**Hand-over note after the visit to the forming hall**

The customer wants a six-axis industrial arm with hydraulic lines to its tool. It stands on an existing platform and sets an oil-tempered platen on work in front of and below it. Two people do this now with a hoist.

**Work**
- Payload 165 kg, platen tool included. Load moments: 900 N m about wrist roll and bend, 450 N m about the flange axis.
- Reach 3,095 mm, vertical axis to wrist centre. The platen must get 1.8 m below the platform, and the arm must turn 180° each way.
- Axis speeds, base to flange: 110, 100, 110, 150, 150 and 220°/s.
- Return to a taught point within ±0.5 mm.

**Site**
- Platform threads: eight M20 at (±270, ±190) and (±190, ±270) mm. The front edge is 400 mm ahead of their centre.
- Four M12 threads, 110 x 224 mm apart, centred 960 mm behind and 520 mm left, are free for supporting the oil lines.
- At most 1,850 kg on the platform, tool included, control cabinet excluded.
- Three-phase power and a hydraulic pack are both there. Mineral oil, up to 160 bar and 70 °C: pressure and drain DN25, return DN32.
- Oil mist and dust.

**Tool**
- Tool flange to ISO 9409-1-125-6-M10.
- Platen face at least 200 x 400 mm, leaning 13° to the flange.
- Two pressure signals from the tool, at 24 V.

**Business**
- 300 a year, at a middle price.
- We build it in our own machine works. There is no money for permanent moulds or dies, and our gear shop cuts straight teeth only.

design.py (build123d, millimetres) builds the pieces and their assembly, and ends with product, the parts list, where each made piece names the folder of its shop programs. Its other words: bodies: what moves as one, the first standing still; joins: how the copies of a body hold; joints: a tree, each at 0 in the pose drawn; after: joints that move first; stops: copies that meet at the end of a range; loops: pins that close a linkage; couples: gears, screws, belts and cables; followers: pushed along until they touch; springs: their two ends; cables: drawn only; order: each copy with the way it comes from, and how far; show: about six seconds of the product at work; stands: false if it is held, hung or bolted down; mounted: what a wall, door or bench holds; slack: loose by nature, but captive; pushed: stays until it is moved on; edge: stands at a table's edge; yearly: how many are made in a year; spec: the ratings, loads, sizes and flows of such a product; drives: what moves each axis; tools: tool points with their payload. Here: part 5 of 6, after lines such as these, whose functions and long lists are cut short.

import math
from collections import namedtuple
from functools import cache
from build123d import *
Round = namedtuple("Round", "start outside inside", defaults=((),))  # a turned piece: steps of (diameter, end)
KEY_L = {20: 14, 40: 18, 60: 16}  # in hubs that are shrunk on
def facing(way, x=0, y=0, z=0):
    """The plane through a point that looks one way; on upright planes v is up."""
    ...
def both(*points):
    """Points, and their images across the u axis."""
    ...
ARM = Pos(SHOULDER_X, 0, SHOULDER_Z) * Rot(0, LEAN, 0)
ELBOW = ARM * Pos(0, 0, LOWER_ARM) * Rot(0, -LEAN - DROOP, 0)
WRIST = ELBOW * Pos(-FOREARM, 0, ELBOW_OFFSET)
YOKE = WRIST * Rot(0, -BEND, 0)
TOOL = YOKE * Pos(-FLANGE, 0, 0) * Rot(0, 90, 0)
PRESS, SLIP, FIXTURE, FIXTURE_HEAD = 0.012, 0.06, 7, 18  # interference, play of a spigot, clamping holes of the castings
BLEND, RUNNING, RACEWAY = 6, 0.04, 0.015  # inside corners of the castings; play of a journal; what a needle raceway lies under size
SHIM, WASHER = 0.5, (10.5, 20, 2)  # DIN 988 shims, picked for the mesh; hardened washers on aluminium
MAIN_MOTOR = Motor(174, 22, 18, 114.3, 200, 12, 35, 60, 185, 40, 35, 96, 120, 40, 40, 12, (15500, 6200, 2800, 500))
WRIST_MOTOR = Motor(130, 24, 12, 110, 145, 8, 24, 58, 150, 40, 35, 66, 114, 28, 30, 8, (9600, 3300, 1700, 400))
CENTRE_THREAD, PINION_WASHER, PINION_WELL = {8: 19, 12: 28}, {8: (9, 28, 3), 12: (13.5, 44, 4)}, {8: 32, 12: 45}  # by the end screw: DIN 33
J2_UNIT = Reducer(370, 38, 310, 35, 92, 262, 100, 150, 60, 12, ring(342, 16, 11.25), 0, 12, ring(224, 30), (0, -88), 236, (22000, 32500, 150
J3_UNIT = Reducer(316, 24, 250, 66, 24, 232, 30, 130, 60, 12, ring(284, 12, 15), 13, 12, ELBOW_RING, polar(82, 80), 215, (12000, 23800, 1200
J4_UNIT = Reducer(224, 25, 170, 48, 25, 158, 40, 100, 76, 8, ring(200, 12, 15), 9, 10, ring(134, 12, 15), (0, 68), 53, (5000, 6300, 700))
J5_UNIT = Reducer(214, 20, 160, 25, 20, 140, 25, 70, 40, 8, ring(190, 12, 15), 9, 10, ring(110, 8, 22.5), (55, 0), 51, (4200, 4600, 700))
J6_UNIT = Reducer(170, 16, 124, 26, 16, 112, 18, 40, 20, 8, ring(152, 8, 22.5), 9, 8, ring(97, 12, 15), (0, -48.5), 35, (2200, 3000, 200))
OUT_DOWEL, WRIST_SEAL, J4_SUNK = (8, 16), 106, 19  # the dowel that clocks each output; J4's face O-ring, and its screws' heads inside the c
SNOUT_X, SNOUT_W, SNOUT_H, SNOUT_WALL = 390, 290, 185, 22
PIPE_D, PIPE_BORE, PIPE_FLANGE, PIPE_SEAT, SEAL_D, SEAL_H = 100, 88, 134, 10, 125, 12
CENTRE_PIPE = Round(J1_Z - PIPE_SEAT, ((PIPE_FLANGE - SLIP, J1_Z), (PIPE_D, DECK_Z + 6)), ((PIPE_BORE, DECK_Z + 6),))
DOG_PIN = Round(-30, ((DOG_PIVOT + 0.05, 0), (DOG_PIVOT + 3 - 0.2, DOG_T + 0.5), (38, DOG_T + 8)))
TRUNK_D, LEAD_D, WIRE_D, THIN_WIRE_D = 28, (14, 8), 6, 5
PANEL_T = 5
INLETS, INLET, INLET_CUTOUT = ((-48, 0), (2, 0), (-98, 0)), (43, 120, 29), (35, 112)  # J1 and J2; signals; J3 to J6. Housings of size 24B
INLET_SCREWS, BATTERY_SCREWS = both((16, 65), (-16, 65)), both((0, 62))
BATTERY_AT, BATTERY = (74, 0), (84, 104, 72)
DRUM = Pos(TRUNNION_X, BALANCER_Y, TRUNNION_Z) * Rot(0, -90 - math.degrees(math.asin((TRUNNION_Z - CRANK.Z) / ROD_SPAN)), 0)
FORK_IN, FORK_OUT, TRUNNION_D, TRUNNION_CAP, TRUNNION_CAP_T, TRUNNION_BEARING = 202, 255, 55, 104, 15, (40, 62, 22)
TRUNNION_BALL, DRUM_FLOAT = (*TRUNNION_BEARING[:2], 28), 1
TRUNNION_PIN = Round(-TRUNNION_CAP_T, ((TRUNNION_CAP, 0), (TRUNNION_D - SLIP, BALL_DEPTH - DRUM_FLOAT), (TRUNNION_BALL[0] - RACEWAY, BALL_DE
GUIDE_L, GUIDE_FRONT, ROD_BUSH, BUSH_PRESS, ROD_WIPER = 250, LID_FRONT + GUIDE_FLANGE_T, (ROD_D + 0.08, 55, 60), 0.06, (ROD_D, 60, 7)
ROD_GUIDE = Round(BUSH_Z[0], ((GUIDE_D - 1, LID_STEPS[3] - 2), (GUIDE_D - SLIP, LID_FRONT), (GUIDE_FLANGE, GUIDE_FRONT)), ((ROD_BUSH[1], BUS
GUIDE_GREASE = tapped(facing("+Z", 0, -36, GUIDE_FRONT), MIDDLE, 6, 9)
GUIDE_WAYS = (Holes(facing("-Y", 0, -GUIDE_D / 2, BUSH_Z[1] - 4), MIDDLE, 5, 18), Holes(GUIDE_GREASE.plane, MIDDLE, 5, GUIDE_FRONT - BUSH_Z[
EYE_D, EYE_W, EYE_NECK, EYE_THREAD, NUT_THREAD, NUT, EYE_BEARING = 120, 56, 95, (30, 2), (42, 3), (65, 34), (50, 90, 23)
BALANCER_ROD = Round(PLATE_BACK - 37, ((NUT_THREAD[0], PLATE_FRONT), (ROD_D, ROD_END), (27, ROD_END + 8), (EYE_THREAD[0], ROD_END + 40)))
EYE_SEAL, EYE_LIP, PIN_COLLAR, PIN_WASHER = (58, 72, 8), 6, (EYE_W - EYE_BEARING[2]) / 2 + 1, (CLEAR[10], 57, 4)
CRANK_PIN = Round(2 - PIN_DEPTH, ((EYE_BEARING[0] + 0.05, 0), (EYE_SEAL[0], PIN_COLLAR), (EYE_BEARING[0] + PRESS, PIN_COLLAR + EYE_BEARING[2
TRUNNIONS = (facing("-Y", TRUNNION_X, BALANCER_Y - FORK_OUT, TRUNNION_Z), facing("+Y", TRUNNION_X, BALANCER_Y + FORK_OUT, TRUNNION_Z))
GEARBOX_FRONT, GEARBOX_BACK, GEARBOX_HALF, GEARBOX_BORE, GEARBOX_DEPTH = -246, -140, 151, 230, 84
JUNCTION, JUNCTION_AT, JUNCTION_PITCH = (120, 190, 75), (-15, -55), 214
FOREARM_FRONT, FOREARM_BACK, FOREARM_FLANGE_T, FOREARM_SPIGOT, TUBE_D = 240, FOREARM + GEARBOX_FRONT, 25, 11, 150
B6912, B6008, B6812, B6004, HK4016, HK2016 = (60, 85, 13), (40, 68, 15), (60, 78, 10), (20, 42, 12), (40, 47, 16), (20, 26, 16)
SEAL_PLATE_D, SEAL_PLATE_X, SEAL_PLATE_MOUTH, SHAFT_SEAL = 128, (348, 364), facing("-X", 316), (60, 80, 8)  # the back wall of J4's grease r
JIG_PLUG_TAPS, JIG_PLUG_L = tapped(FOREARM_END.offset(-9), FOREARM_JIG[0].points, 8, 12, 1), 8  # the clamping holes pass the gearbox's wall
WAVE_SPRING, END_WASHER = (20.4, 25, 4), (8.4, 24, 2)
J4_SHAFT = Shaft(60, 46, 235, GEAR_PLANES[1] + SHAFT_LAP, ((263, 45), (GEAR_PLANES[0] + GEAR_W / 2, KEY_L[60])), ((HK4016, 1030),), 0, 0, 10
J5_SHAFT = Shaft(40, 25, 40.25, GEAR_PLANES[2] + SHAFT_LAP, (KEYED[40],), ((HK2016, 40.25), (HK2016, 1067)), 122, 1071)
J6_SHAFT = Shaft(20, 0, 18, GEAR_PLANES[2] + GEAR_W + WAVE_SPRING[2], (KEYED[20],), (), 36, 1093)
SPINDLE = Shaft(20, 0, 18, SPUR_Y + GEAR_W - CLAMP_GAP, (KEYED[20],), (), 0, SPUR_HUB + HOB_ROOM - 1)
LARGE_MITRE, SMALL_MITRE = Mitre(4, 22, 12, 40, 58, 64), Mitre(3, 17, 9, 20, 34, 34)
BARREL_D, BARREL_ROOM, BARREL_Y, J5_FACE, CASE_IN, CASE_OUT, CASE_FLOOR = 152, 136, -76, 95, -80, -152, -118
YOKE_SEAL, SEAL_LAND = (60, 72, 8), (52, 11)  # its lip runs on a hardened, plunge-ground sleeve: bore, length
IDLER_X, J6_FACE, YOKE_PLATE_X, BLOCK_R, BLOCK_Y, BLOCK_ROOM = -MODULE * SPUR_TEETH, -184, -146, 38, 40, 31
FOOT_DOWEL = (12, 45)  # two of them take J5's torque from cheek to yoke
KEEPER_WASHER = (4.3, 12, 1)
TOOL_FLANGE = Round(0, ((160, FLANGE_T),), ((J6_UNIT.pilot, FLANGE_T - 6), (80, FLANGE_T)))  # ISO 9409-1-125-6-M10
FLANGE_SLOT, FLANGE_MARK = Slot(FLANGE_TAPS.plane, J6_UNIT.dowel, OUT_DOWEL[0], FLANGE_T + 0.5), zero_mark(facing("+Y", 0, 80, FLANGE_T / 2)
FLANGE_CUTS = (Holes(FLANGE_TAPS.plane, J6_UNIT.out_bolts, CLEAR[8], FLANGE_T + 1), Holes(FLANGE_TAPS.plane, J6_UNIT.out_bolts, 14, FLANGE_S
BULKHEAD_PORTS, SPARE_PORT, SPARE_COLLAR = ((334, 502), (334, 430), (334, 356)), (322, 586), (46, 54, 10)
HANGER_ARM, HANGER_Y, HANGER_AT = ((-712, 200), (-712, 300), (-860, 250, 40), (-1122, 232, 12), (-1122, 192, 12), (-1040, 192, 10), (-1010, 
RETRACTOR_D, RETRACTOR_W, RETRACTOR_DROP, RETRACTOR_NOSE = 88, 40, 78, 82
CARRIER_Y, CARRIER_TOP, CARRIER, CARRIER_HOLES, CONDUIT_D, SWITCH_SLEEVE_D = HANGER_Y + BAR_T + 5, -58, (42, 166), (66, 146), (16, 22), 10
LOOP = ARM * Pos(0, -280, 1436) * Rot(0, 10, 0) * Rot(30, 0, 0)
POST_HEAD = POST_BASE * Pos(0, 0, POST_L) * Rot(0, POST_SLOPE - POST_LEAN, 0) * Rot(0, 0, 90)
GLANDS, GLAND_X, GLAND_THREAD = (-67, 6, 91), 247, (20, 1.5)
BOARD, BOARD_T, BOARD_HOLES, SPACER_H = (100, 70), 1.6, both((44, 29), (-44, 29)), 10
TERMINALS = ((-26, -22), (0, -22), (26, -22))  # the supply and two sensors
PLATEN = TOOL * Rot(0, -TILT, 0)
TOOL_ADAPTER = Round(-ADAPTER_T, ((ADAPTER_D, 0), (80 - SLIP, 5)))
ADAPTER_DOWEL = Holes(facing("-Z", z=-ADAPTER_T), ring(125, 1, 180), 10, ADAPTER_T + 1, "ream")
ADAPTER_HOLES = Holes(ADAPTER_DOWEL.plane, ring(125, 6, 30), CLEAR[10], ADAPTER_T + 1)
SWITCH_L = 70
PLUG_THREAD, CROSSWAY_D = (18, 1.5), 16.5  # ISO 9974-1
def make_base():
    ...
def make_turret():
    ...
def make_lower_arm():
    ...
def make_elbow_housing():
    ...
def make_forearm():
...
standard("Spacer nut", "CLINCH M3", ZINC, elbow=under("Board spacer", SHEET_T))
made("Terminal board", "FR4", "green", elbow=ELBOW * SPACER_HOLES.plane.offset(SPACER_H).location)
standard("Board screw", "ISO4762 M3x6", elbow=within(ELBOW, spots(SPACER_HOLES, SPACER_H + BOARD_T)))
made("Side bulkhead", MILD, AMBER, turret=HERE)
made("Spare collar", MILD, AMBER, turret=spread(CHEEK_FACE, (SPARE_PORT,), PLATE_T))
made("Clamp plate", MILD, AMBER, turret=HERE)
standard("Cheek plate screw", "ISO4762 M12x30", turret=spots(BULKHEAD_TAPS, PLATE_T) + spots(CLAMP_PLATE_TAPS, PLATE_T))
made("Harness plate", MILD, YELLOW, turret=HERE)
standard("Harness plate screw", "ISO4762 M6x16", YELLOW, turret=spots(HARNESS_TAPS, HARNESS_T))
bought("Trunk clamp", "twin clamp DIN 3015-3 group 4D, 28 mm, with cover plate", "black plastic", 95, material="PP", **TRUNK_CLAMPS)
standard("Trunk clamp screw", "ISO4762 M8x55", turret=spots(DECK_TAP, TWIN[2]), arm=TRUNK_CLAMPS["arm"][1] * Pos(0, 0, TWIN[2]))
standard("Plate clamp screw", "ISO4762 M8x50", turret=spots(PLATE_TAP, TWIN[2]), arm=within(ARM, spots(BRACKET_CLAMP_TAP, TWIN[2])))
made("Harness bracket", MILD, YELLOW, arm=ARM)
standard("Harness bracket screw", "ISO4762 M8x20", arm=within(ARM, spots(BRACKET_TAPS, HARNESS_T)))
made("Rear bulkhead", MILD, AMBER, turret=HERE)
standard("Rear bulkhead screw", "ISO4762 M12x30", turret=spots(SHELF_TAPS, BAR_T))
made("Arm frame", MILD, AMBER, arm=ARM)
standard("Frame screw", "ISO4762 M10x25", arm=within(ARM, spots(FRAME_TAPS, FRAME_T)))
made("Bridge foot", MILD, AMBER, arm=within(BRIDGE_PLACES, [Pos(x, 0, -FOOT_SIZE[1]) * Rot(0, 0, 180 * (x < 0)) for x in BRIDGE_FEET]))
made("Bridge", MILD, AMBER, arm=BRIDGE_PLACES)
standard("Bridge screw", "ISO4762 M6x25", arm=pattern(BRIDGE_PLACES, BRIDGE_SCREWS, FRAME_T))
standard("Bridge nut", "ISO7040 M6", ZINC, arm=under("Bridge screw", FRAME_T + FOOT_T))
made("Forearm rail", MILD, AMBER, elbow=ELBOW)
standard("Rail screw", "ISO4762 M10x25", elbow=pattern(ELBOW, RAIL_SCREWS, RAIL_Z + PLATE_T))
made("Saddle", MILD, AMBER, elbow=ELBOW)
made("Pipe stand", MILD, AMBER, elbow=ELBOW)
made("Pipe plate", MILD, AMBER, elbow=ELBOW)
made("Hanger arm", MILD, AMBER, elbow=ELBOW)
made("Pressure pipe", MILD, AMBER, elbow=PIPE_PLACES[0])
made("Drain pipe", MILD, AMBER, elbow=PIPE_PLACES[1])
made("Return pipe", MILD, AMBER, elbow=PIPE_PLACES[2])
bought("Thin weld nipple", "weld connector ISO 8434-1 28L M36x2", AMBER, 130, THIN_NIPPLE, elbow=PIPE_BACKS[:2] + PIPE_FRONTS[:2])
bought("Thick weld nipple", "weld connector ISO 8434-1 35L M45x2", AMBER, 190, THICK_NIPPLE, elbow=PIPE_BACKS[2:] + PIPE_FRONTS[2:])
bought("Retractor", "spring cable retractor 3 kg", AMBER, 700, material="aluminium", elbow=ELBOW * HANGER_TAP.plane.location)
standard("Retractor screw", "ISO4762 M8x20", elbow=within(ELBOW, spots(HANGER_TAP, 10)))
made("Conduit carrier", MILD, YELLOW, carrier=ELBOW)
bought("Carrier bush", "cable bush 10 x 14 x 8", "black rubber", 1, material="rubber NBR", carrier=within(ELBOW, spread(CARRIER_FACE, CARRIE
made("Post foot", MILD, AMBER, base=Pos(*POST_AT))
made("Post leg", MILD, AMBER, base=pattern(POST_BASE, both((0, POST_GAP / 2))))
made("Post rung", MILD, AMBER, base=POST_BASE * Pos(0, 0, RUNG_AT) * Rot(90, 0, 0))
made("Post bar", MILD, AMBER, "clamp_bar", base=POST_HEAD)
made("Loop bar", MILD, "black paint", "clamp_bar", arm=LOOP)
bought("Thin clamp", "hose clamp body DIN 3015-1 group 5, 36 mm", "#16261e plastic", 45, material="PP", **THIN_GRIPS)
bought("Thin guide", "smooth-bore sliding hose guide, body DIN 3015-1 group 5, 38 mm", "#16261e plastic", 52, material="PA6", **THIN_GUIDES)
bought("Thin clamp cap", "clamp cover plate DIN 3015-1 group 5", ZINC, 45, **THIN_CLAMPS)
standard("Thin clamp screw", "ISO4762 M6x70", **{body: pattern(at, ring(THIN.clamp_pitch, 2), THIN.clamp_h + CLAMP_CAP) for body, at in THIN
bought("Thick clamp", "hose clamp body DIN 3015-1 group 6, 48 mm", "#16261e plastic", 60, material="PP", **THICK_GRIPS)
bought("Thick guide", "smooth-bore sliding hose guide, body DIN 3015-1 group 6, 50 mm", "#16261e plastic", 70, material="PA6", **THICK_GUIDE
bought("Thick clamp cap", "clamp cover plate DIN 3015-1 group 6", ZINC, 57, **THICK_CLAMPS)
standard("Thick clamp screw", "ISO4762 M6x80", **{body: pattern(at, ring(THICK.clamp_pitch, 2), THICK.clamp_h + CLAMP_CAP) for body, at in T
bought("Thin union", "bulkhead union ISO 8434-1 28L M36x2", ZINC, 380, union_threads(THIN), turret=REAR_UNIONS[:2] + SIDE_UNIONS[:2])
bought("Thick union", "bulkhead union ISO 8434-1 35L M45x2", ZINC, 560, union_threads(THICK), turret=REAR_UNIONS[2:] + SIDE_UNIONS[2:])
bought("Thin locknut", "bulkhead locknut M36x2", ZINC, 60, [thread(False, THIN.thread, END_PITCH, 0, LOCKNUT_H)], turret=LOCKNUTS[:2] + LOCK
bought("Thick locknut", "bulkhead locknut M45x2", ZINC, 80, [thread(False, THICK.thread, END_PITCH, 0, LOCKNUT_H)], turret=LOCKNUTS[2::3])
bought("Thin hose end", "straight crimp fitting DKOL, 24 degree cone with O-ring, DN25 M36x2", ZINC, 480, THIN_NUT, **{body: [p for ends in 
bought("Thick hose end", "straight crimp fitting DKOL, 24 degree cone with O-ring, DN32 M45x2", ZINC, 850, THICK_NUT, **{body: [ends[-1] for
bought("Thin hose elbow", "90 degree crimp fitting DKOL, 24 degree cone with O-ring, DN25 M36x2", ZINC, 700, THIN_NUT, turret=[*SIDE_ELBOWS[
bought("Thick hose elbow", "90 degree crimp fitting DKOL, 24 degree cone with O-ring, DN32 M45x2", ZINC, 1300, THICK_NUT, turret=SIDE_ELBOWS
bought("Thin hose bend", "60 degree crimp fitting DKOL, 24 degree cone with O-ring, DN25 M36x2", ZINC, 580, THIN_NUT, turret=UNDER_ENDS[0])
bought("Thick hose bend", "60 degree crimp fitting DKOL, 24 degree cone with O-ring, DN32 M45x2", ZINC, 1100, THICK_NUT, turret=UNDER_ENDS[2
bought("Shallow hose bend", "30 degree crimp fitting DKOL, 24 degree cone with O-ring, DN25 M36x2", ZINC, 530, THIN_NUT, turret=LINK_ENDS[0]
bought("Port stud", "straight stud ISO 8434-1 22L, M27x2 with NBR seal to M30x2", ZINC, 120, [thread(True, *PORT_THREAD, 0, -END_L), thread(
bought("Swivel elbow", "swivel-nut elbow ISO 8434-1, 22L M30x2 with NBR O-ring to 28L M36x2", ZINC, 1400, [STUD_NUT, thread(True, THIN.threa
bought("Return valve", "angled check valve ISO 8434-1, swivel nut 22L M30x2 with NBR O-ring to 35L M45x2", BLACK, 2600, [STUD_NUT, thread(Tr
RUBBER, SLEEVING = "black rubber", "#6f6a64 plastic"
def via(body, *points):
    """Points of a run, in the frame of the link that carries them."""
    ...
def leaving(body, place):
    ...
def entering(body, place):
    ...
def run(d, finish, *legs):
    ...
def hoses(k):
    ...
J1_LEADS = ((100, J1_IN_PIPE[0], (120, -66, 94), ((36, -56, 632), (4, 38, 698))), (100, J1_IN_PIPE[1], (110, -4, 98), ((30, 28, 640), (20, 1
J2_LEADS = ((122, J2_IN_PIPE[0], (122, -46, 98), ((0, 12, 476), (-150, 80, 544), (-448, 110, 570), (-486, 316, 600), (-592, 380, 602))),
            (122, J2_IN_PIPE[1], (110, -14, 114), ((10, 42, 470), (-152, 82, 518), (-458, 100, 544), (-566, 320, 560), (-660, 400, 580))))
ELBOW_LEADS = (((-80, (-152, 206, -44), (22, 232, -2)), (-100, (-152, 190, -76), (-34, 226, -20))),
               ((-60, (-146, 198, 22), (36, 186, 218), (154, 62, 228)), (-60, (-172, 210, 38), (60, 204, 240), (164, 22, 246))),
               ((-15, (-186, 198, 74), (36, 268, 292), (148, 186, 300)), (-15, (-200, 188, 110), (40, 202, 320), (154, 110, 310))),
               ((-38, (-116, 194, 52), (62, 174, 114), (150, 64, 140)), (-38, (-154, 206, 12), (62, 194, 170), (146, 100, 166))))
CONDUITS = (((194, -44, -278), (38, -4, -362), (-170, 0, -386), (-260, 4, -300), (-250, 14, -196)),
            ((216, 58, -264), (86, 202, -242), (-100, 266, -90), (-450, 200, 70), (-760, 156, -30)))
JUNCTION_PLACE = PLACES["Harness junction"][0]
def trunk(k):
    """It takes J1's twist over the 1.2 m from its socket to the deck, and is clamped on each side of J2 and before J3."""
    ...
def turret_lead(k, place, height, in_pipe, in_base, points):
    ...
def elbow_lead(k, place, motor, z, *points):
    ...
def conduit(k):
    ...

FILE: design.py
def from_terminal(terminal, gland, side=0):
    """From the terminal board out through a gland and along its conduit."""
    clamp = PLACES["Terminal board"][0] * facing("-Y", terminal[0], terminal[1] - 5, BOARD_T + 4).location
    return [*leaving("elbow", clamp), *(stop for z in (-15, GLAND_L) for stop in leaving("elbow", GLAND_PLACES[gland] * Pos(0, -side * (WIRE_D + 1), z))),
            *via("elbow", *((x, y + side * SWITCH_SLEEVE_D, z) for x, y, z in CONDUITS[gland]))]


def switch_lead(k):
    """One sensor cable from the board, through the second conduit and the carrier, to its pressure switch; and the sleeve that guards it beyond the conduit."""
    eye = ELBOW * facing("-X", HANGER_AT[0], CARRIER_Y, CARRIER_TOP - CARRIER_HOLES[k]).location
    bare = leaving("carrier", eye) + via("tool", *TOOL_LEADS[k]) + entering("tool", PLACES["Pressure switch"][k] * Pos(0, 0, SWITCH_L))
    lead = run(WIRE_D, RUBBER, from_terminal(TERMINALS[k + 1], 1, k - 0.5), bare)
    return lead, {"d": SWITCH_SLEEVE_D, "finish": SLEEVING, "through": lead["through"][-len(bare) - 1:]}


SUPPLY_INLET = entering("elbow", JUNCTION_PLACE * facing("-X", -JUNCTION[0] / 2, 5, 40).location)
TOOL_LEADS = (((30, 344, -146), (-46, 350, -246)), ((72, 348, -142), (26, 376, -224)))
BATTERY_LEAD = run(THIN_WIRE_D, RUBBER, entering("base", PANEL_UNITS[3]), via("base", (345, 41, 90)), leaving("base", PANEL_UNITS[1] * Pos(6, -4, 0)))
EARTH_WIRE = run(THIN_WIRE_D, "green plastic", leaving("base", facing("-X", SNOUT_X + PANEL_T, INLETS[0][0], 135).location), entering("base", PLACES["Earth lug"][0] * LUG_MOUTH.location))
HANGER_WIRE = run(2, "steel", *(entering(body, ELBOW * Pos(HANGER_AT[0], CARRIER_Y, z)) for body, z in (("elbow", HANGER_AT[1] - RETRACTOR_DROP - RETRACTOR_NOSE), ("carrier", CARRIER_TOP))))
CABLES = [*(hose for k in range(3) for hose in hoses(k)), trunk(0), trunk(1),
          *(turret_lead(k, place, *leads[k]) for place, leads in zip(MAIN_MOTORS, (J1_LEADS, J2_LEADS)) for k in (0, 1)),
          *(elbow_lead(k, place, motor, *leads[k]) for place, motor, leads in zip((MAIN_MOTORS[2], *SMALL_MOTORS), (MAIN_MOTOR, *[WRIST_MOTOR] * 3), ELBOW_LEADS) for k in (0, 1)),
          run(CONDUIT_D[0], SLEEVING, conduit(0), SUPPLY_INLET), run(CONDUIT_D[1], SLEEVING, conduit(1)),
          run(WIRE_D, RUBBER, from_terminal(TERMINALS[0], 0), SUPPLY_INLET), *switch_lead(0), *switch_lead(1), BATTERY_LEAD, EARTH_WIRE, HANGER_WIRE]

# ================================================================ joins and order of assembly


def each(name, *numbers):
    return [f"{name}-{k}" for k in numbers or range(1, len(PLACES[name]) + 1)]


def place_of(copy):
    name, number = copy.rsplit("-", 1)
    return PLACES[name][int(number) - 1]


def put(copies, frame, direction, travel=150):
    return {"put": [copies] if isinstance(copies, str) else copies, "from": way(frame, direction).normalized(), "travel": travel}


def led(copy, *moves):
    """A copy that comes in by several moves, each (frame, shift), listed from its place outward."""
    return {"put": [copy], "path": [way(frame, shift) for frame, shift in moves]}


def driven(name, *numbers, travel=None):
    """Copies that go in along their own axis: screws, nuts, plugs and what lies under them."""
    steps = {}
    for copy in each(name, *numbers):
        steps.setdefault(tuple(round(v, 3) for v in way(place_of(copy))), []).append(copy)
    size = PIECES[name].get("bought", "")
    length = travel or (float(size.rsplit("x", 1)[1]) + 3 if size.startswith("ISO4") else 30)
    return [put(copies, place_of(copies[0]), UP, length) for copies in steps.values()]


def reached(name, travel, hub):
    """Screws of a circle that come in from the side, then go along their axis."""
    return [{"put": [copy], "path": [way(place_of(copy)) * travel, (place_of(copy).position - hub.position).normalized() * 40]} for copy in each(name)]


def unit(name):
    return [f"{name} reducer {part}-1" for part in ("case", "carrier", "input")]


def rings(name, number=1):
    return [f"{name} bearing outer-{number}", f"{name} bearing inner-{number}"]


def motor_steps(kind, number, pinion_copy=None, fixing="Pinion"):
    parts, frame = [f"{kind} {part}-{number}" for part in ("stator", "rotor", "brake", "encoder")], place_of(f"{kind} stator-{number}")
    name = f"{kind} motor {number}"
    bench = [{"group": name, "steps": [{"put": parts}, put(pinion_copy, frame, UP, 100), *driven(f"{fixing} washer", number, travel=60), *driven(f"{fixing} screw", number, travel=60)]}] if pinion_copy else []
    return [put(f"{kind} motor seal-{number}", frame, DOWN, 300), *bench, put("@" + name if pinion_copy else parts, frame, DOWN, 400),
            *driven(f"{kind} motor screw", *range(4 * number - 3, 4 * number + 1))]


def threaded_on(copy, slide, lift=0):
    """A copy that comes in by the J5 opening, and goes back along the drive shafts."""
    return led(copy, *[(WRIST, (0, lift, 0))] * bool(lift), (WRIST, (-slide, 0, 0)), (WRIST, (0, 200, 0)))


def keyed_spindle(name, number, frame):
    return [{"group": name, "steps": [{"put": [f"Wrist spindle-{number}"]}, put(f"Small shim-{number + 1}", frame, DOWN, 30), put(f"Small key-{number + 1}", frame, BACK, 20)]}, put("@" + name, frame, UP, 200)]


def bulkhead(name, number, *first):
    fittings = [step for part in ("union", "locknut") for step in (*driven(f"Thin {part}", 2 * number - 1, 2 * number, travel=90), *driven(f"Thick {part}", number, travel=90))]
    return {"group": f"{name} unions", "steps": [{"put": [f"{name} bulkhead-1"]}, *first, *fittings]}


def welded(name, first, *others):
    return {"group": name, "steps": [{"put": [first]}, *(put(*other) for other in others)]}


UP, DOWN, BACK, FRONT, RIGHT, LEFT = (0, 0, 1), (0, 0, -1), (1, 0, 0), (-1, 0, 0), (0, 1, 0), (0, -1, 0)
BOX_NUTS, DOOR_NUTS = (1, 2, 5, 6), (3, 4, 7, 8)
# Screws of the joints are of class 12.9. All threads take threadlocker, which also seals those that reach into grease; wrist cover, seal plate and rod guide are bedded in flange sealant
# The J2 and J3 motors slide into their reducers on keys, and the J4 reducer over its shaft. The gears listed here are keyed too, and go on warm.
PRESSED = [("J1 centre gear-1", "J1 reducer input-1"), ("Harness grommet-1", "Centre pipe-1"),
           ("Pipe seal-1", "Base-1"), ("Forearm seal-1", "Elbow housing-1"),  # O-rings, gripped between bore and spigot by their squeeze
           ("Turret pin-1", "J1 reducer case-1"), ("Centre seal-1", "Turret-1"), ("Crank pin-1", "Lower arm-1"), *zip(rings("Eye"), ("Rod eye-1", "Crank pin-1")),
           ("Eye seal-1", "Rod eye-1"), ("Yoke seal-1", "Wrist yoke-1"), ("Dog pin-1", "Base-1"), *((copy, "Wrist yoke-1") for copy in each("Foot dowel")),
           *((copy, f"J{k} reducer carrier-1") for k, copy in enumerate(each("Output dowel"), 2)),
           *((copy, "Balancer drum-1") for copy in each("Trunnion bearing")), *((copy, "Rod guide-1") for copy in each("Rod bush") + each("Rod wiper")),
           ("Seal plate-1", "Forearm-1"), ("J4 shaft seal-1", "Seal plate-1"), ("Seal sleeve-1", "Wrist housing-1"),
           *((copy, "Box-1") for copy in each("Latch nut", *BOX_NUTS) + each("Spacer nut")), *((copy, "Box door-1") for copy in each("Latch nut", *DOOR_NUTS)),
           ("J4 centre gear-1", "J4 drive shaft-1"), ("Large needle bearing-1", "J4 drive shaft-1"), *((copy, "J5 drive shaft-1") for copy in each("Small needle bearing")),
           *zip(rings("Rear"), ("Forearm-1", "J4 drive shaft-1")), *zip(rings("Neck"), ("Wrist housing-1", "J5 drive shaft-1")), *zip(rings("Yoke"), ("Wrist yoke-1", "Wrist housing-1")),
           *zip(each("Spindle bearing outer"), ("Wrist housing-1", *["Wrist yoke-1"] * 3)), *zip(each("Spindle bearing inner"), each("Wrist spindle", 1, 1, 2, 2)),
           ("Large mitre gear-1", "J5 drive shaft-1"), ("Small mitre gear-1", "J6 drive shaft-1"), ("Tool dowel-1", "Tool flange-1"),
           *((copy, "Conduit carrier-1") for copy in each("Carrier bush"))]
GLUED = [("Neck pad-1", "Wrist housing-1"), ("Door seal-1", "Box-1")]
PIPE_COPIES = ["Pressure pipe-1", "Drain pipe-1", "Return pipe-1"]
WELDS = [*((copy, "Arm frame-1") for copy in each("Bridge foot")), ("Saddle-1", "Forearm rail-1"), ("Pipe stand-1", "Forearm rail-1"), ("Pipe plate-1", "Pipe stand-1"),  # MAG fillets
         ("Hanger arm-1", "Saddle-1"), ("Guard tab-1", "Motor guard-1"), *((copy, "Pipe plate-1") for copy in PIPE_COPIES),
         *zip(each("Thin weld nipple"), PIPE_COPIES[:2] * 2), *zip(each("Thick weld nipple"), PIPE_COPIES[2:] * 2), ("Spare collar-1", "Side bulkhead-1"),
         *((side, other) for side in each("Tool side") for other in ("Tool adapter-1", "Tool table-1", "Tool web-1")),
         *((leg, other) for leg in each("Post leg") for other in ("Post foot-1", "Post rung-1", "Post bar-1"))]

FOREARM_STEPS = [
    {"put": ["Forearm-1"]}, *driven("Jig plug"),
    {"group": "grease wall", "steps": [{"put": ["Seal plate-1"]}, put("J4 shaft seal-1", SHAFTS, DOWN, 30)]}, put("@grease wall", SHAFTS, DOWN),
    {"group": "outer shaft", "steps": [{"put": ["J4 drive shaft-1"]}, put("Large needle bearing-1", SHAFTS, UP, 60)]},  # its key seat is taped over to pass the seal
    put("@outer shaft", SHAFTS, UP, 900), put(rings("Rear"), SHAFTS, UP), put("Gear spacer-1", SHAFTS, UP), put("Gear key-1", SHAFTS, BACK), put("J4 centre gear-1", SHAFTS, UP),
    led("Long key-1", (SHAFTS, (10, 0, 0)), (SHAFTS, (0, 0, -100))), put("J4 seal-1", WRIST, FRONT),
    {"group": "roll drive", "steps": [{"put": unit("J4")}, *driven("Output dowel", 3), put("Wrist seal-1", SHAFTS, DOWN)]},
    {"group": "neck", "steps": [{"put": ["Wrist housing-1"]}, *driven("Neck pad"), put(rings("Neck"), SHAFTS, UP), put("Neck sleeve-1", SHAFTS, UP), put("@roll drive", SHAFTS, UP), *driven("Wrist screw")]},
    put("@neck", WRIST, FRONT), *reached("J4 case screw", 46, J4_CASE * Pos(0, 0, J4_UNIT.thick - J4_UNIT.sunk)), *driven("Outlet plug", 1, 2),  # half a turn of J4 clears the driver's way past the J5 flange
    {"group": "middle shaft", "steps": [{"put": ["J5 drive shaft-1"]}, put("Small needle bearing-1", SHAFTS, DOWN, 40), put("Small needle bearing-2", SHAFTS, UP, 40)]},
    put("@middle shaft", SHAFTS, UP, 1100), put("Thrust cage-1", SHAFTS, UP), put("J5 centre gear-1", SHAFTS, UP), put("Large thrust bearing-1", SHAFTS, UP),
    put("J6 drive shaft-1", SHAFTS, UP, 1150), put("J6 centre gear-1", SHAFTS, UP),
    threaded_on("Neck spacer-1", 90), threaded_on("Large shim-1", 55), threaded_on("Large key-1", 50, 8), threaded_on("Large mitre gear-1", 50),
    threaded_on("Small thrust bearing-1", 40), threaded_on("Small shim-1", 30), threaded_on("Small key-1", 30, 5), threaded_on("Small mitre gear-1", 30),
    put("Wave spring-1", SHAFTS, UP), *driven("End washer", 1), *driven("End screw", 1),
    led("Small mitre gear-2", (WRIST, (-20, 0, 0)), (WRIST, (0, 220, 0))), *keyed_spindle("cross spindle", 1, CROSS),
    put(rings("Spindle", 1), CROSS, UP), *driven("End washer", 3, travel=150), *driven("End screw", 3, travel=150), put(rings("Yoke"), CROSS, UP), put("Seal sleeve-1", CROSS, UP),
    put("J5 seal-1", WRIST, RIGHT), {"group": "bend drive", "steps": [{"put": unit("J5")}, *driven("Output dowel", 4), put("Large shim-2", J5_INPUT, DOWN), put("Large key-2", J5_INPUT, BACK, 20), put("Large mitre gear-2", J5_INPUT, DOWN),
                                                                      *driven("Mitre washer"), *driven("Mitre screw")]}, put("@bend drive", WRIST, RIGHT), *driven("J5 case screw"),
    {"group": "yoke", "steps": [{"put": ["Wrist yoke-1"]}, put("Yoke seal-1", YOKE, RIGHT), *driven("Foot dowel"),
                                led("Small mitre gear-3", (YOKE, (0, 26, 0)), (YOKE, (-150, 0, 0))), *keyed_spindle("idler spindle", 2, IDLER), put(rings("Spindle", 3), IDLER, UP),
                                led("End washer-5", (YOKE, (0, 16, 0)), (YOKE, (-150, 0, 0))), *driven("End screw", 5, travel=150), *driven("Outlet plug", 3)]},
    put("@yoke", YOKE, LEFT, 300), *driven("Socket plug", 1, 2, travel=50), put("Wrist cheek-1", YOKE, RIGHT), *driven("Cheek screw"), *driven("Foot screw"),
    put("Long spacer-1", CROSS, UP), put(rings("Spindle", 2), CROSS, UP),
    put("Long spacer-2", IDLER, UP), put(rings("Spindle", 4), IDLER, UP),
    *driven("Keeper washer", travel=60), *driven("Keeper screw", travel=60),
    put("Wrist spur gear-1", CROSS, UP), put("Wrist spur gear-2", IDLER, UP), *driven("End washer", 2, 4), *driven("End screw", 2, 4),
    put("Wrist cover-1", YOKE, LEFT), *driven("Wrist cover screw"), *driven("Wrist grease plug"),
    put("J6 seal-1", YOKE, FRONT), {"group": "flange drive", "steps": [{"put": unit("J6")}, *driven("Output dowel", 5), put("Small shim-4", J6_INPUT, DOWN), put("Small key-4", J6_INPUT, BACK, 20), put("Small mitre gear-4", J6_INPUT, DOWN),
                                                                       *driven("End washer", 6), *driven("End screw", 6)]}, put("@flange drive", YOKE, FRONT),
    *driven("J6 case screw"), {"group": "flange", "steps": [{"put": ["Tool flange-1"]}, put("Tool dowel-1", YOKE, FRONT)]}, put("@flange", YOKE, FRONT), *driven("Flange screw")]

# A press holds the lid down against the springs while its screws go in.
BALANCER_STEPS = [
    {"put": ["Balancer drum-1"]}, *(put([f"Trunnion bearing-{k}", f"Trunnion ball-{k}"], plane.location, UP, 40) for k, plane in enumerate(TRUNNIONS, 1)),
    {"group": "drawbar", "steps": [{"put": ["Balancer rod-1"]}, put("Spring plate-1", DRUM, DOWN), *driven("Rod nut", travel=60)]}, put("@drawbar", DRUM, UP, 900),
    put(["Outer spring-1", "Middle spring-1", "Inner spring-1"], DRUM, UP, 900), put("Drum lid-1", DRUM, UP, 200), *driven("Drum lid screw"),
    {"group": "guide", "steps": [{"put": ["Rod guide-1"]}, put("Rod bush-1", DRUM, DOWN, 80), put("Rod bush-2", DRUM, UP, 80), put("Rod wiper-1", DRUM, UP, 20)]},
    put("@guide", DRUM, UP, 350), *driven("Rod bush screw"), *driven("Guide nipple"), put("Rod eye-1", DRUM, UP), put("Eye seal-1", EYE, UP)]

ORDER = [
    {"put": ["Base-1"]}, *driven("Earth lug"), *driven("Earth screw"), *driven("Stop dog"), *driven("Dog pin", travel=60),
    put("Centre pipe-1", HERE, UP), *driven("Centre pipe screw"), put("Harness grommet-1", HERE, DOWN, 60), put(["Pipe seal-1", "J1 carrier seal-1"], HERE, UP, 250),
    {"group": "swing drive", "steps": [{"put": unit("J1")}, put("Turret pin-1", HERE, UP)]}, put("@swing drive", HERE, UP, 250), *driven("J1 carrier screw"), put("J1 centre gear-1", HERE, UP),
    put("J1 case seal-1", HERE, UP), {"group": "turret", "steps": [{"put": ["Turret-1"]}, *driven("J1 stopper"), *driven("Stopper screw")]},
    put("@turret", HERE, UP, 250), *driven("Turret screw"), put("Centre seal-1", HERE, UP), *motor_steps("Main", 1, "J1 pinion-1", "J1 pinion"),
    put("J2 seal-1", HERE, LEFT, 600), {"group": "shoulder drive", "steps": [{"put": unit("J2")}, *driven("Output dowel", 1)]},
    put("@shoulder drive", HERE, LEFT, 600), *driven("J2 case screw"), put("Lower arm-1", HERE, LEFT, 600), *driven("Shoulder ring screw"), *motor_steps("Main", 2),
    {"group": "elbow drive", "steps": [{"put": unit("J3")}, *driven("Output dowel", 2)]},
    {"group": "elbow", "steps": [{"put": ["Elbow housing-1"]}, put("J3 seal-1", HERE, LEFT), put("@elbow drive", HERE, LEFT), *driven("J3 case screw")]},
    put("@elbow", HERE, RIGHT, 400), *driven("Elbow ring screw"), *motor_steps("Main", 3),
    put("Forearm seal-1", ELBOW, FRONT), {"group": "forearm", "steps": FOREARM_STEPS}, put("@forearm", ELBOW, FRONT, 300),
    *(step for part in ("washer", "screw") for step in reached(f"Forearm {part}", 48, WRIST * Pos(FOREARM_BACK - FOREARM_FLANGE_T, 0, 0))),
    *(step for k in (1, 2, 3) for step in motor_steps("Wrist", k, f"J{k + 3} pinion-1")),
    put("Harness bracket-1", ARM, LEFT), *driven("Harness bracket screw"), *driven("Trunk clamp", 1, 3, 4), *driven("Trunk clamp screw"), *driven("Plate clamp screw", 2),
    {"group": "balancer", "steps": BALANCER_STEPS}, put("@balancer", DRUM, DOWN, 1200), put("Trunnion pin-1", HERE, LEFT), put("Trunnion pin-2", HERE, RIGHT), *driven("Trunnion screw"),
    *driven("Socket plug", 3, 4, 5), put("Crank pin-1", HERE, LEFT, 400), put(rings("Eye"), HERE, LEFT, 300), *driven("Pin washer"), *driven("Pin screw"),
    put("Eye cap-1", HERE, LEFT, 300), *driven("Eye cap screw"), put("Drum cap-1", DRUM, DOWN), *driven("Drum cap screw"), *driven("Grease nipple"), *driven("Drain bolt"),
    put("Connector panel-1", HERE, BACK), *driven("Panel screw"), *driven("Inlet socket"), *driven("Signal socket"), *driven("Battery case"), *driven("Socket screw"),
    *driven("Harness junction"), *driven("Junction screw"), welded("guard", "Motor guard-1", ("Guard tab-1", ELBOW, BACK)), put("@guard", ELBOW, RIGHT, 400), *driven("Guard screw"),
    put("Near box leg-1", ELBOW, BACK, 300), put(each("Leg nut", 1, 2), ELBOW, UP, 200), *driven("Near leg screw"), put("Far box leg-1", ELBOW, RIGHT), *driven("Far leg screw"), *driven("Tab screw"),
    {"group": "box", "steps": [{"put": ["Box-1"]}, *driven("Latch nut", *BOX_NUTS), *driven("Spacer nut")]}, put("@box", ELBOW, BACK), *driven("Box screw"),
    *(led(copy, (ELBOW, (-16, 0, 0)), (ELBOW, (0, 0, rise))) for copy, rise in zip(each("Leg nut", 3, 4, 5, 6), (-200, 200) * 2)),
    *driven("Conduit gland"), *driven("Blanking plug"), *driven("Gland nut"), *driven("Board spacer"), *driven("Terminal board", travel=200), *driven("Board screw"),
    put("Door seal-1", ELBOW, BACK), {"group": "door", "steps": [{"put": ["Box door-1"]}, *driven("Latch nut", *DOOR_NUTS)]}, put("@door", ELBOW, BACK), *driven("Door latch"), *driven("Latch screw"),
    bulkhead("Side", 2, *driven("Spare collar")), put("@Side unions", HERE, LEFT), put("Clamp plate-1", HERE, LEFT), *driven("Cheek plate screw"),
    {"group": "harness plate", "steps": [{"put": ["Harness plate-1"]}, *driven("Trunk clamp", 2), *driven("Plate clamp screw", 1)]}, put("@harness plate", HERE, LEFT), *driven("Harness plate screw"),
    bulkhead("Rear", 1), put("@Rear unions", HERE, RIGHT, 400), *driven("Rear bulkhead screw"),
    welded("arm frame", "Arm frame-1", (each("Bridge foot"), ARM, LEFT)), put("@arm frame", ARM, LEFT), *driven("Frame screw"), *driven("Bridge"), *driven("Bridge screw"),
    *(led(copy, (ARM, (0, 14, 0)), (ARM, (math.copysign(120, x), 0, 0))) for copy, (x, y) in zip(each("Bridge nut"), BRIDGE_SCREWS * 2)),
    welded("pipe bracket", "Forearm rail-1", ("Saddle-1", ELBOW, FRONT), ("Pipe stand-1", ELBOW, UP), ("Pipe plate-1", ELBOW, FRONT), ("Hanger arm-1", ELBOW, FRONT), (PIPE_COPIES, ELBOW, BACK, 420),
           *((copy, place_of(copy), UP, 30) for copy in each("Thin weld nipple") + each("Thick weld nipple"))),
    put("@pipe bracket", ELBOW, UP, 250), *driven("Rail screw"), *driven("Retractor", travel=80), *driven("Retractor screw"), put("Conduit carrier-1", ELBOW, RIGHT), *driven("Carrier bush"),
    welded("post", "Post foot-1", (each("Post leg"), HERE, UP), ("Post rung-1", HERE, BACK), ("Post bar-1", POST_HEAD, UP)), put("@post", HERE, UP),
    welded("tool post", "Tool table-1", (each("Tool side"), PLATEN, UP), ("Tool web-1", PLATEN, BACK), ("Tool adapter-1", TOOL, UP)), put("@tool post", TOOL, DOWN), *driven("Tool screw"),
    {"group": "platen", "steps": [{"put": ["Platen-1"]}, put("Tool block-1", PLATEN, UP), *driven("Platen screw"), *driven("Gallery plug"), *driven("Port stud")]},
    put("@platen", PLATEN, DOWN), *driven("Block screw"), *driven("Swivel elbow"), *driven("Return valve"), *driven("Pressure switch"),
    put("Loop bar-1", LOOP, UP),
    *driven("Shallow hose bend"), *(step for part in ("hose bend", "hose elbow", "hose end", "clamp", "guide", "clamp cap", "clamp screw") for size in ("Thin", "Thick") for step in driven(f"{size} {part}"))]


def hinge(name, on, moves, frame, direction=UP, span=None):
    return {"name": name, "type": "hinge", "on": on, "moves": moves, "at": frame.position, "axis": way(frame, direction), **({"range": span} if span else {})}


def posed(*angles):
    return {f"J{k}": angle for k, angle in enumerate(angles, 1)}


def couple(follows, drive, ratio, follower, driver, **more):
    return {"follows": follows, "drive": drive, "ratio": ratio, "between": [follower, driver], **more}


def reduced(follows, joint, ratio):
    return couple(follows, joint, ratio, f"{joint} reducer input-1", f"{joint} reducer carrier-1", unit=True)


def drive(joint, kind, number, rated, peak, speed, **more):
    return {"joint": joint, "by": [f"{kind} stator-{number}", f"{kind} rotor-{number}"], "rated": rated, "peak": peak, "speed": speed, "brake": True, **more}


if __name__ == "__main__":
    assembly = Compound(children=[
        *[place * make_base() for place in PLACES["Base"]],  # Base
        *[place * make_connector_panel() for place in PLACES["Connector panel"]],  # Connector panel
        *[place * make_cap_screw(6, 16) for place in PLACES["Panel screw"]],  # Panel screw
        *[place * make_flanged_box(INLET, INLET_SCREWS, 4) for place in PLACES["Inlet socket"]],  # Inlet socket
        *[place * make_flanged_box(INLET, INLET_SCREWS, 4) for place in PLACES["Signal socket"]],  # Signal socket
        *[place * make_flanged_box(BATTERY, BATTERY_SCREWS, 4) for place in PLACES["Battery case"]],  # Battery case
        *[place * make_cap_screw(4, 8) for place in PLACES["Socket screw"]],  # Socket screw
        *[place * make_earth_lug() for place in PLACES["Earth lug"]],  # Earth lug
        *[place * make_cap_screw(8, 12) for place in PLACES["Earth screw"]],  # Earth screw
        *[place * make_stop_dog() for place in PLACES["Stop dog"]],  # Stop dog
        *[place * make_turned(DOG_PIN) for place in PLACES["Dog pin"]],  # Dog pin
        *[place * make_harness_grommet() for place in PLACES["Harness grommet"]],  # Harness grommet
        *[place * make_o_ring(PIPE_FLANGE) for place in PLACES["Pipe seal"]],  # Pipe seal
        *[place * make_o_ring(J1_SEALS[0]) for place in PLACES["J1 carrier seal"]],  # J1 carrier seal
        *[place * make_o_ring(J1_SEALS[1]) for place in PLACES["J1 case seal"]],  # J1 case seal
        *[place * make_turned(CENTRE_PIPE, PIPE_HOLES) for place in PLACES["Centre pipe"]],  # Centre pipe
        *[place * make_cap_screw(6, 20) for place in PLACES["Centre pipe screw"]],  # Centre pipe screw
        *[place * make_j1_carrier() for place in PLACES["J1 reducer carrier"]],  # J1 reducer carrier
        *[place * make_j1_case() for place in PLACES["J1 reducer case"]],  # J1 reducer case
        *[place * make_j1_input() for place in PLACES["J1 reducer input"]],  # J1 reducer input
        *[place * make_cap_screw(16, 120) for place in PLACES["J1 carrier screw"]],  # J1 carrier screw
        *[place * make_gear(J1_WHEEL_GEAR) for place in PLACES["J1 centre gear"]],  # J1 centre gear
        *[place * make_gear(J1_PINION_GEAR) for place in PLACES["J1 pinion"]],  # J1 pinion
        *[place * make_turret() for place in PLACES["Turret"]],  # Turret
        *[place * make_j1_stopper() for place in PLACES["J1 stopper"]],  # J1 stopper
        *[place * make_cap_screw(16, 50) for place in PLACES["Stopper screw"]],  # Stopper screw
        *[place * make_dowel(12, 30) for place in PLACES["Turret pin"]],  # Turret pin
        *[place * make_cap_screw(16, 70) for place in PLACES["Turret screw"]],  # Turret screw
        *[place * make_ring(PIPE_D, SEAL_D, SEAL_H) for place in PLACES["Centre seal"]],  # Centre seal
        *[place * make_grease_nipple(10) for place in PLACES["Grease nipple"]],  # Grease nipple
        *[place * make_sealing_bolt(12, 15) for place in PLACES["Drain bolt"]],  # Drain bolt
        *[place * make_stator(MAIN_MOTOR) for place in PLACES["Main stator"]],  # Main stator
        *[place * make_rotor(MAIN_MOTOR) for place in PLACES["Main rotor"]],  # Main rotor
        *[place * make_brake(MAIN_MOTOR) for place in PLACES["Main brake"]],  # Main brake
        *[place * make_encoder(MAIN_MOTOR) for place in PLACES["Main encoder"]],  # Main encoder
        *[place * make_o_ring(MAIN_MOTOR.seal) for place in PLACES["Main motor seal"]],  # Main motor seal
        *[place * make_cap_screw(12, 35) for place in PLACES["Main motor screw"]],  # Main motor screw
        *[place * make_stator(WRIST_MOTOR) for place in PLACES["Wrist stator"]],  # Wrist stator
        *[place * make_rotor(WRIST_MOTOR) for place in PLACES["Wrist rotor"]],  # Wrist rotor
        *[place * make_brake(WRIST_MOTOR) for place in PLACES["Wrist brake"]],  # Wrist brake
        *[place * make_encoder(WRIST_MOTOR) for place in PLACES["Wrist encoder"]],  # Wrist encoder
        *[place * make_o_ring(WRIST_MOTOR.seal) for place in PLACES["Wrist motor seal"]],  # Wrist motor seal
        *[place * make_cap_screw(8, 25) for place in PLACES["Wrist motor screw"]],  # Wrist motor screw
        *[place * make_reducer_case(J2_UNIT) for place in PLACES["J2 reducer case"]],  # J2 reducer case
        *[place * make_reducer_carrier(J2_UNIT) for place in PLACES["J2 reducer carrier"]],  # J2 reducer carrier
        *[place * make_input_sleeve(J2_UNIT, MAIN_MOTOR.shaft, -72, 10, PRESS + RUNNING) for place in PLACES["J2 reducer input"]],  # J2 reducer input
        *[place * make_o_ring(J2_UNIT.spigot + 4) for place in PLACES["J2 seal"]],  # J2 seal
        *[place * make_cap_screw(12, 55) for place in PLACES["J2 case screw"]],  # J2 case screw
        *[place * make_lower_arm() for place in PLACES["Lower arm"]],  # Lower arm
        *[place * make_cap_screw(12, 60) for place in PLACES["Shoulder ring screw"]],  # Shoulder ring screw
        *[place * make_cap_screw(12, 90) for place in PLACES["Elbow ring screw"]],  # Elbow ring screw
        *[place * make_reducer_case(J3_UNIT) for place in PLACES["J3 reducer case"]],  # J3 reducer case
        *[place * make_reducer_carrier(J3_UNIT) for place in PLACES["J3 reducer carrier"]],  # J3 reducer carrier
        *[place * make_input_sleeve(J3_UNIT, MAIN_MOTOR.shaft, -85, 10, PRESS + RUNNING) for place in PLACES["J3 reducer input"]],  # J3 reducer input
        *[place * make_o_ring(J3_UNIT.spigot + 4) for place in PLACES["J3 seal"]],  # J3 seal
        *[place * make_cap_screw(12, 35) for place in PLACES["J3 case screw"]],  # J3 case screw
        *[place * make_balancer_drum() for place in PLACES["Balancer drum"]],  # Balancer drum
        *[place * make_drum_lid() for place in PLACES["Drum lid"]],  # Drum lid
        *[place * make_cap_screw(8, 50) for place in PLACES["Drum lid screw"]],  # Drum lid screw
        *[place * make_drum_cap() for place in PLACES["Drum cap"]],  # Drum cap
        *[place * make_cap_screw(6, 16) for place in PLACES["Drum cap screw"]],  # Drum cap screw
        *[place * make_turned(ROD_GUIDE, BUSH_HOLES, *GUIDE_WAYS, GUIDE_GREASE) for place in PLACES["Rod guide"]],  # Rod guide
        *[place * make_ring(ROD_BUSH[0], ROD_BUSH[1] + BUSH_PRESS, ROD_BUSH[2]) for place in PLACES["Rod bush"]],  # Rod bush
        *[place * make_lip_seal(*ROD_WIPER) for place in PLACES["Rod wiper"]],  # Rod wiper
        *[place * make_grease_nipple(6) for place in PLACES["Guide nipple"]],  # Guide nipple
        *[place * make_cap_screw(6, 20) for place in PLACES["Rod bush screw"]],  # Rod bush screw
        *[place * make_spring(0) for place in PLACES["Outer spring"]],  # Outer spring
        *[place * make_spring(1) for place in PLACES["Middle spring"]],  # Middle spring
        *[place * make_spring(2) for place in PLACES["Inner spring"]],  # Inner spring
        *[place * make_turned(BALANCER_ROD) for place in PLACES["Balancer rod"]],  # Balancer rod
        *[place * make_spring_plate() for place in PLACES["Spring plate"]],  # Spring plate
        *[place * make_nut(NUT_THREAD[0], *NUT) for place in PLACES["Rod nut"]],  # Rod nut
        *[place * make_rod_eye() for place in PLACES["Rod eye"]],  # Rod eye
        *[place * make_lip_seal(*EYE_SEAL) for place in PLACES["Eye seal"]],  # Eye seal
        *[place * make_outer_ring(EYE_BEARING) for place in PLACES["Eye bearing outer"]],  # Eye bearing outer
        *[place * make_inner_ring(EYE_BEARING) for place in PLACES["Eye bearing inner"]],  # Eye bearing inner

        *[place * make_turned(EYE_CAP, EYE_CAP_ROOM, EYE_CAP_HOLES, EYE_GREASE) for place in PLACES["Eye cap"]],  # Eye cap
        *[place * make_cap_screw(6, 30) for place in PLACES["Eye cap screw"]],  # Eye cap screw
        *[place * make_turned(CRANK_PIN, PIN_TAP) for place in PLACES["Crank pin"]],  # Crank pin
        *[place * make_ring(*PIN_WASHER) for place in PLACES["Pin washer"]],  # Pin washer
        *[place * make_cap_screw(10, 25) for place in PLACES["Pin screw"]],  # Pin screw
        *[place * make_outer_ring(TRUNNION_BEARING) for place in PLACES["Trunnion bearing"]],  # Trunnion bearing
        *[place * make_inner_ring(TRUNNION_BALL) for place in PLACES["Trunnion ball"]],  # Trunnion ball
        *[place * make_turned(TRUNNION_PIN, *TRUNNION_HOLES) for place in PLACES["Trunnion pin"]],  # Trunnion pin
        *[place * make_cap_screw(8, 30) for place in PLACES["Trunnion screw"]],  # Trunnion screw
        *[place * make_elbow_housing() for place in PLACES["Elbow housing"]],  # Elbow housing
        *[place * make_forearm() for place in PLACES["Forearm"]],  # Forearm
        *[place * make_socket_head(Round(-JIG_PLUG_L, ((JIG_PLUG_TAPS.d, 0),)), 4) for place in PLACES["Jig plug"]],  # Jig plug
        *[place * make_turned(SEAL_PLATE) for place in PLACES["Seal plate"]],  # Seal plate
        *[place * make_lip_seal(*SHAFT_SEAL) for place in PLACES["J4 shaft seal"]],  # J4 shaft seal
        *[place * make_o_ring(GEARBOX_BORE) for place in PLACES["Forearm seal"]],  # Forearm seal
        *[place * make_ring(*WASHER) for place in PLACES["Forearm washer"]],  # Forearm washer
        *[place * make_cap_screw(10, 45) for place in PLACES["Forearm screw"]],  # Forearm screw
        *[place * make_gear(PINIONS[0]) for place in PLACES["J4 pinion"]],  # J4 pinion
        *[place * make_gear(PINIONS[1]) for place in PLACES["J5 pinion"]],  # J5 pinion
        *[place * make_gear(PINIONS[2]) for place in PLACES["J6 pinion"]],  # J6 pinion
        *[place * make_ring(*PINION_WASHER[12]) for place in PLACES["J1 pinion washer"]],  # J1 pinion washer
        *[place * make_cap_screw(12, 30) for place in PLACES["J1 pinion screw"]],  # J1 pinion screw
        *[place * make_ring(*PINION_WASHER[8]) for place in PLACES["Pinion washer"]],  # Pinion washer
        *[place * make_cap_screw(8, 20) for place in PLACES["Pinion screw"]],  # Pinion screw
        *[place * make_gear(WHEELS[0]) for place in PLACES["J4 centre gear"]],  # J4 centre gear
        *[place * make_gear(WHEELS[1]) for place in PLACES["J5 centre gear"]],  # J5 centre gear
        *[place * make_gear(WHEELS[2]) for place in PLACES["J6 centre gear"]],  # J6 centre gear
        *[place * make_shaft(J4_SHAFT) for place in PLACES["J4 drive shaft"]],  # J4 drive shaft
        *[place * make_shaft(J5_SHAFT) for place in PLACES["J5 drive shaft"]],  # J5 drive shaft
        *[place * make_shaft(J6_SHAFT) for place in PLACES["J6 drive shaft"]],  # J6 drive shaft
        *[place * make_shaft(SPINDLE, SPINDLE_BLANK, SPINDLE_NOSE_TAP) for place in PLACES["Wrist spindle"]],  # Wrist spindle
        *[place * make_key(J4_SHAFT.d, J4_SHAFT.keys[0][1]) for place in PLACES["Long key"]],  # Long key
        *[place * make_key(60, KEY_L[60]) for place in PLACES["Gear key"]],  # Gear key
        *[place * make_key(40, KEY_L[40]) for place in PLACES["Large key"]],  # Large key
        *[place * make_key(20, KEY_L[20]) for place in PLACES["Small key"]],  # Small key
        *[place * make_outer_ring(B6912) for place in PLACES["Rear bearing outer"]],  # Rear bearing outer
        *[place * make_inner_ring(B6912) for place in PLACES["Rear bearing inner"]],  # Rear bearing inner
        *[place * make_outer_ring(B6008) for place in PLACES["Neck bearing outer"]],  # Neck bearing outer
        *[place * make_inner_ring(B6008) for place in PLACES["Neck bearing inner"]],  # Neck bearing inner
        *[place * make_outer_ring(B6812) for place in PLACES["Yoke bearing outer"]],  # Yoke bearing outer
        *[place * make_inner_ring(B6812) for place in PLACES["Yoke bearing inner"]],  # Yoke bearing inner
        *[place * make_outer_ring(B6004) for place in PLACES["Spindle bearing outer"]],  # Spindle bearing outer
        *[place * make_inner_ring(B6004) for place in PLACES["Spindle bearing inner"]],  # Spindle bearing inner
        *[place * make_ring(HK4016[0] + 0.025, *HK4016[1:]) for place in PLACES["Large needle bearing"]],  # Large needle bearing
        *[place * make_ring(HK2016[0] + 0.02, *HK2016[1:]) for place in PLACES["Small needle bearing"]],  # Small needle bearing
        *[place * make_ring(J4_SHAFT.d + 0.1, 85, 4.95) for place in PLACES["Thrust cage"]],  # Thrust cage
        *[place * make_ring(J5_SHAFT.d + 0.1, 60, 4.95) for place in PLACES["Large thrust bearing"]],  # Large thrust bearing
        *[place * make_ring(J6_SHAFT.d + 0.1, 35, 5.7) for place in PLACES["Small thrust bearing"]],  # Small thrust bearing
        *[place * make_ring(*WAVE_SPRING) for place in PLACES["Wave spring"]],  # Wave spring
        *[place * make_ring(J6_SHAFT.d + 0.1, 28, SHIM) for place in PLACES["Small shim"]],  # Small shim
        *[place * make_ring(J5_SHAFT.d + 0.1, 50, SHIM) for place in PLACES["Large shim"]],  # Large shim
        *[place * make_turned(GEAR_SPACER) for place in PLACES["Gear spacer"]],  # Gear spacer
        *[place * make_turned(LONG_SPACER) for place in PLACES["Long spacer"]],  # Long spacer
        *[place * make_turned(NECK_SPACER) for place in PLACES["Neck spacer"]],  # Neck spacer
        *[place * make_turned(NECK_SLEEVE) for place in PLACES["Neck sleeve"]],  # Neck sleeve
        *[place * make_ring(*KEEPER_WASHER) for place in PLACES["Keeper washer"]],  # Keeper washer
        *[place * make_cap_screw(4, 10) for place in PLACES["Keeper screw"]],  # Keeper screw
        *[place * make_ring(*END_WASHER) for place in PLACES["End washer"]],  # End washer
        *[place * make_cap_screw(8, 16) for place in PLACES["End screw"]],  # End screw
        *[place * make_ring(*PINION_WASHER[12]) for place in PLACES["Mitre washer"]],  # Mitre washer
        *[place * make_cap_screw(12, 30) for place in PLACES["Mitre screw"]],  # Mitre screw
        *[place * make_reducer_case(J4_UNIT) for place in PLACES["J4 reducer case"]],  # J4 reducer case
        *[place * make_reducer_carrier(J4_UNIT, hollow=True) for place in PLACES["J4 reducer carrier"]],  # J4 reducer carrier
        *[place * make_input_sleeve(J4_UNIT, J4_SHAFT.d, -50, 5) for place in PLACES["J4 reducer input"]],  # J4 reducer input
        *[place * make_o_ring(J4_UNIT.spigot + 4) for place in PLACES["J4 seal"]],  # J4 seal
        *[place * make_cap_screw(8, 35) for place in PLACES["J4 case screw"]],  # J4 case screw
        *[place * make_wrist_housing() for place in PLACES["Wrist housing"]],  # Wrist housing
        *[place * make_neck_pad() for place in PLACES["Neck pad"]],  # Neck pad
        *[place * make_o_ring(WRIST_SEAL) for place in PLACES["Wrist seal"]],  # Wrist seal
        *[place * make_cap_screw(10, 90) for place in PLACES["Wrist screw"]],  # Wrist screw
        *[place * make_mitre(LARGE_MITRE) for place in PLACES["Large mitre gear"]],  # Large mitre gear
        *[place * make_mitre(SMALL_MITRE) for place in PLACES["Small mitre gear"]],  # Small mitre gear
        *[place * make_gear(WRIST_SPUR) for place in PLACES["Wrist spur gear"]],  # Wrist spur gear
        *[place * make_reducer_case(J5_UNIT) for place in PLACES["J5 reducer case"]],  # J5 reducer case
        *[place * make_reducer_carrier(J5_UNIT) for place in PLACES["J5 reducer carrier"]],  # J5 reducer carrier
        *[place * make_input_shaft(J5_UNIT, J5_SHAFT, LARGE_MITRE, J5_FACE, J5_INPUT_TAP) for place in PLACES["J5 reducer input"]],  # J5 reducer input
        *[place * make_o_ring(J5_UNIT.spigot + 4) for place in PLACES["J5 seal"]],  # J5 seal
        *[place * make_cap_screw(8, 30) for place in PLACES["J5 case screw"]],  # J5 case screw
        *[place * make_wrist_yoke() for place in PLACES["Wrist yoke"]],  # Wrist yoke
        *[place * make_socket_head(Round(-12, ((10, 0),)), 5) for place in PLACES["Socket plug"]],  # Socket plug
        *[place * make_socket_head(Round(-8, ((16, 0),)), 6) for place in PLACES["Outlet plug"]],  # Outlet plug
        *[place * make_turned(SEAL_SLEEVE) for place in PLACES["Seal sleeve"]],  # Seal sleeve
        *[place * make_lip_seal(*YOKE_SEAL) for place in PLACES["Yoke seal"]],  # Yoke seal
        *[place * make_wrist_cheek() for place in PLACES["Wrist cheek"]],  # Wrist cheek
        *[place * make_cap_screw(10, 40) for place in PLACES["Cheek screw"]],  # Cheek screw
        *[place * make_cap_screw(12, 55) for place in PLACES["Foot screw"]],  # Foot screw
        *[place * make_dowel(*FOOT_DOWEL) for place in PLACES["Foot dowel"]],  # Foot dowel
        *[place * make_wrist_cover() for place in PLACES["Wrist cover"]],  # Wrist cover
        *[place * make_cap_screw(6, 16) for place in PLACES["Wrist cover screw"]],  # Wrist cover screw
        *[place * make_turned(Round(-8, ((6, 0),))) for place in PLACES["Wrist grease plug"]],  # Wrist grease plug
        *[place * make_reducer_case(J6_UNIT) for place in PLACES["J6 reducer case"]],  # J6 reducer case
        *[place * make_reducer_carrier(J6_UNIT) for place in PLACES["J6 reducer carrier"]],  # J6 reducer carrier
        *[place * make_input_shaft(J6_UNIT, J6_SHAFT, SMALL_MITRE, IDLER_X - J6_FACE, SPINDLE_NOSE_TAP) for place in PLACES["J6 reducer input"]],  # J6 reducer input
        *[place * make_o_ring(J6_UNIT.spigot + 4) for place in PLACES["J6 seal"]],  # J6 seal
        *[place * make_cap_screw(8, 25) for place in PLACES["J6 case screw"]],  # J6 case screw
        *[place * make_turned(TOOL_FLANGE, *FLANGE_CUTS, FLANGE_SLOT, FLANGE_MARK) for place in PLACES["Tool flange"]],  # Tool flange
        *[place * make_cap_screw(8, 20) for place in PLACES["Flange screw"]],  # Flange screw
        *[place * make_dowel(*OUT_DOWEL) for place in PLACES["Output dowel"]],  # Output dowel
        *[place * make_turned(TOOL_ADAPTER, ADAPTER_HOLES, ADAPTER_DOWEL) for place in PLACES["Tool adapter"]],  # Tool adapter
        *[place * make_dowel(10, 24) for place in PLACES["Tool dowel"]],  # Tool dowel
        *[place * make_cap_screw(10, 30) for place in PLACES["Tool screw"]],  # Tool screw
        *[place * make_tool_side() for place in PLACES["Tool side"]],  # Tool side
        *[place * make_tool_web() for place in PLACES["Tool web"]],  # Tool web
        *[place * make_tool_table() for place in PLACES["Tool table"]],  # Tool table
        *[place * make_tool_block() for place in PLACES["Tool block"]],  # Tool block
        *[place * make_socket_head(Round(-12, ((PLUG_THREAD[0], 0), (24, 5))), 8) for place in PLACES["Gallery plug"]],  # Gallery plug
        *[place * make_pressure_switch() for place in PLACES["Pressure switch"]],  # Pressure switch
        *[place * make_cap_screw(12, 40) for place in PLACES["Block screw"]],  # Block screw
        *[place * make_platen() for place in PLACES["Platen"]],  # Platen
        *[place * make_cap_screw(8, 65) for place in PLACES["Platen screw"]],  # Platen screw
        *[place * make_motor_guard() for place in PLACES["Motor guard"]],  # Motor guard
        *[place * make_guard_tab() for place in PLACES["Guard tab"]],  # Guard tab
        *[place * make_cap_screw(6, 12) for place in PLACES["Tab screw"]],  # Tab screw
        *[place * make_cap_screw(8, 16) for place in PLACES["Guard screw"]],  # Guard screw
        *[place * make_flanged_box(JUNCTION, both((0, JUNCTION_PITCH / 2)), 6) for place in PLACES["Harness junction"]],  # Harness junction
        *[place * make_cap_screw(6, 16) for place in PLACES["Junction screw"]],  # Junction screw
        *[place * make_box_leg(True) for place in PLACES["Near box leg"]],  # Near box leg
        *[place * make_box_leg(False) for place in PLACES["Far box leg"]],  # Far box leg
        *[place * make_cap_screw(8, 35) for place in PLACES["Near leg screw"]],  # Near leg screw
        *[place * make_cap_screw(8, 20) for place in PLACES["Far leg screw"]],  # Far leg screw
        *[place * make_box() for place in PLACES["Box"]],  # Box
        *[place * make_cap_screw(8, 20) for place in PLACES["Box screw"]],  # Box screw
        *[place * make_lock_nut(8, 13, 6.8, 9.2) for place in PLACES["Leg nut"]],  # Leg nut
        *[place * make_box_door() for place in PLACES["Box door"]],  # Box door
        *[place * make_door_seal() for place in PLACES["Door seal"]],  # Door seal
        *[place * make_latch() for place in PLACES["Door latch"]],  # Door latch
        *[place * make_cap_screw(4, 8) for place in PLACES["Latch screw"]],  # Latch screw
        *[place * make_clinch_nut(4) for place in PLACES["Latch nut"]],  # Latch nut
        *[place * make_gland() for place in PLACES["Conduit gland"]],  # Conduit gland
        *[place * make_socket_head(Round(-11, ((GLAND_THREAD[0], 0), (26, 3))), 8) for place in PLACES["Blanking plug"]],  # Blanking plug
        *[place * make_nut(GLAND_THREAD[0], 27, 6) for place in PLACES["Gland nut"]],  # Gland nut
        *[place * make_spacer() for place in PLACES["Board spacer"]],  # Board spacer
        *[place * make_clinch_nut(3) for place in PLACES["Spacer nut"]],  # Spacer nut
        *[place * make_terminal_board() for place in PLACES["Terminal board"]],  # Terminal board
        *[place * make_cap_screw(3, 6) for place in PLACES["Board screw"]],  # Board screw
        *[place * make_side_bulkhead() for place in PLACES["Side bulkhead"]],  # Side bulkhead
        *[place * make_ring(*SPARE_COLLAR) for place in PLACES["Spare collar"]],  # Spare collar
        *[place * make_clamp_plate() for place in PLACES["Clamp plate"]],  # Clamp plate
        *[place * make_cap_screw(12, 30) for place in PLACES["Cheek plate screw"]],  # Cheek plate screw
        *[place * make_harness_plate() for place in PLACES["Harness plate"]],  # Harness plate
        *[place * make_cap_screw(6, 16) for place in PLACES["Harness plate screw"]],  # Harness plate screw
        *[place * make_twin_clamp() for place in PLACES["Trunk clamp"]],  # Trunk clamp
        *[place * make_cap_screw(8, 55) for place in PLACES["Trunk clamp screw"]],  # Trunk clamp screw
        *[place * make_cap_screw(8, 50) for place in PLACES["Plate clamp screw"]],  # Plate clamp screw
        *[place * make_harness_bracket() for place in PLACES["Harness bracket"]],  # Harness bracket
        *[place * make_cap_screw(8, 20) for place in PLACES["Harness bracket screw"]],  # Harness bracket screw
        *[place * make_rear_bulkhead() for place in PLACES["Rear bulkhead"]],  # Rear bulkhead
        *[place * make_cap_screw(12, 30) for place in PLACES["Rear bulkhead screw"]],  # Rear bulkhead screw
        *[place * make_arm_frame() for place in PLACES["Arm frame"]],  # Arm frame
        *[place * make_cap_screw(10, 25) for place in PLACES["Frame screw"]],  # Frame screw
        *[place * make_bridge_foot() for place in PLACES["Bridge foot"]],  # Bridge foot
        *[place * make_bridge() for place in PLACES["Bridge"]],  # Bridge
        *[place * make_cap_screw(6, 25) for place in PLACES["Bridge screw"]],  # Bridge screw
        *[place * make_lock_nut(6, 10, 5.2, 7) for place in PLACES["Bridge nut"]],  # Bridge nut
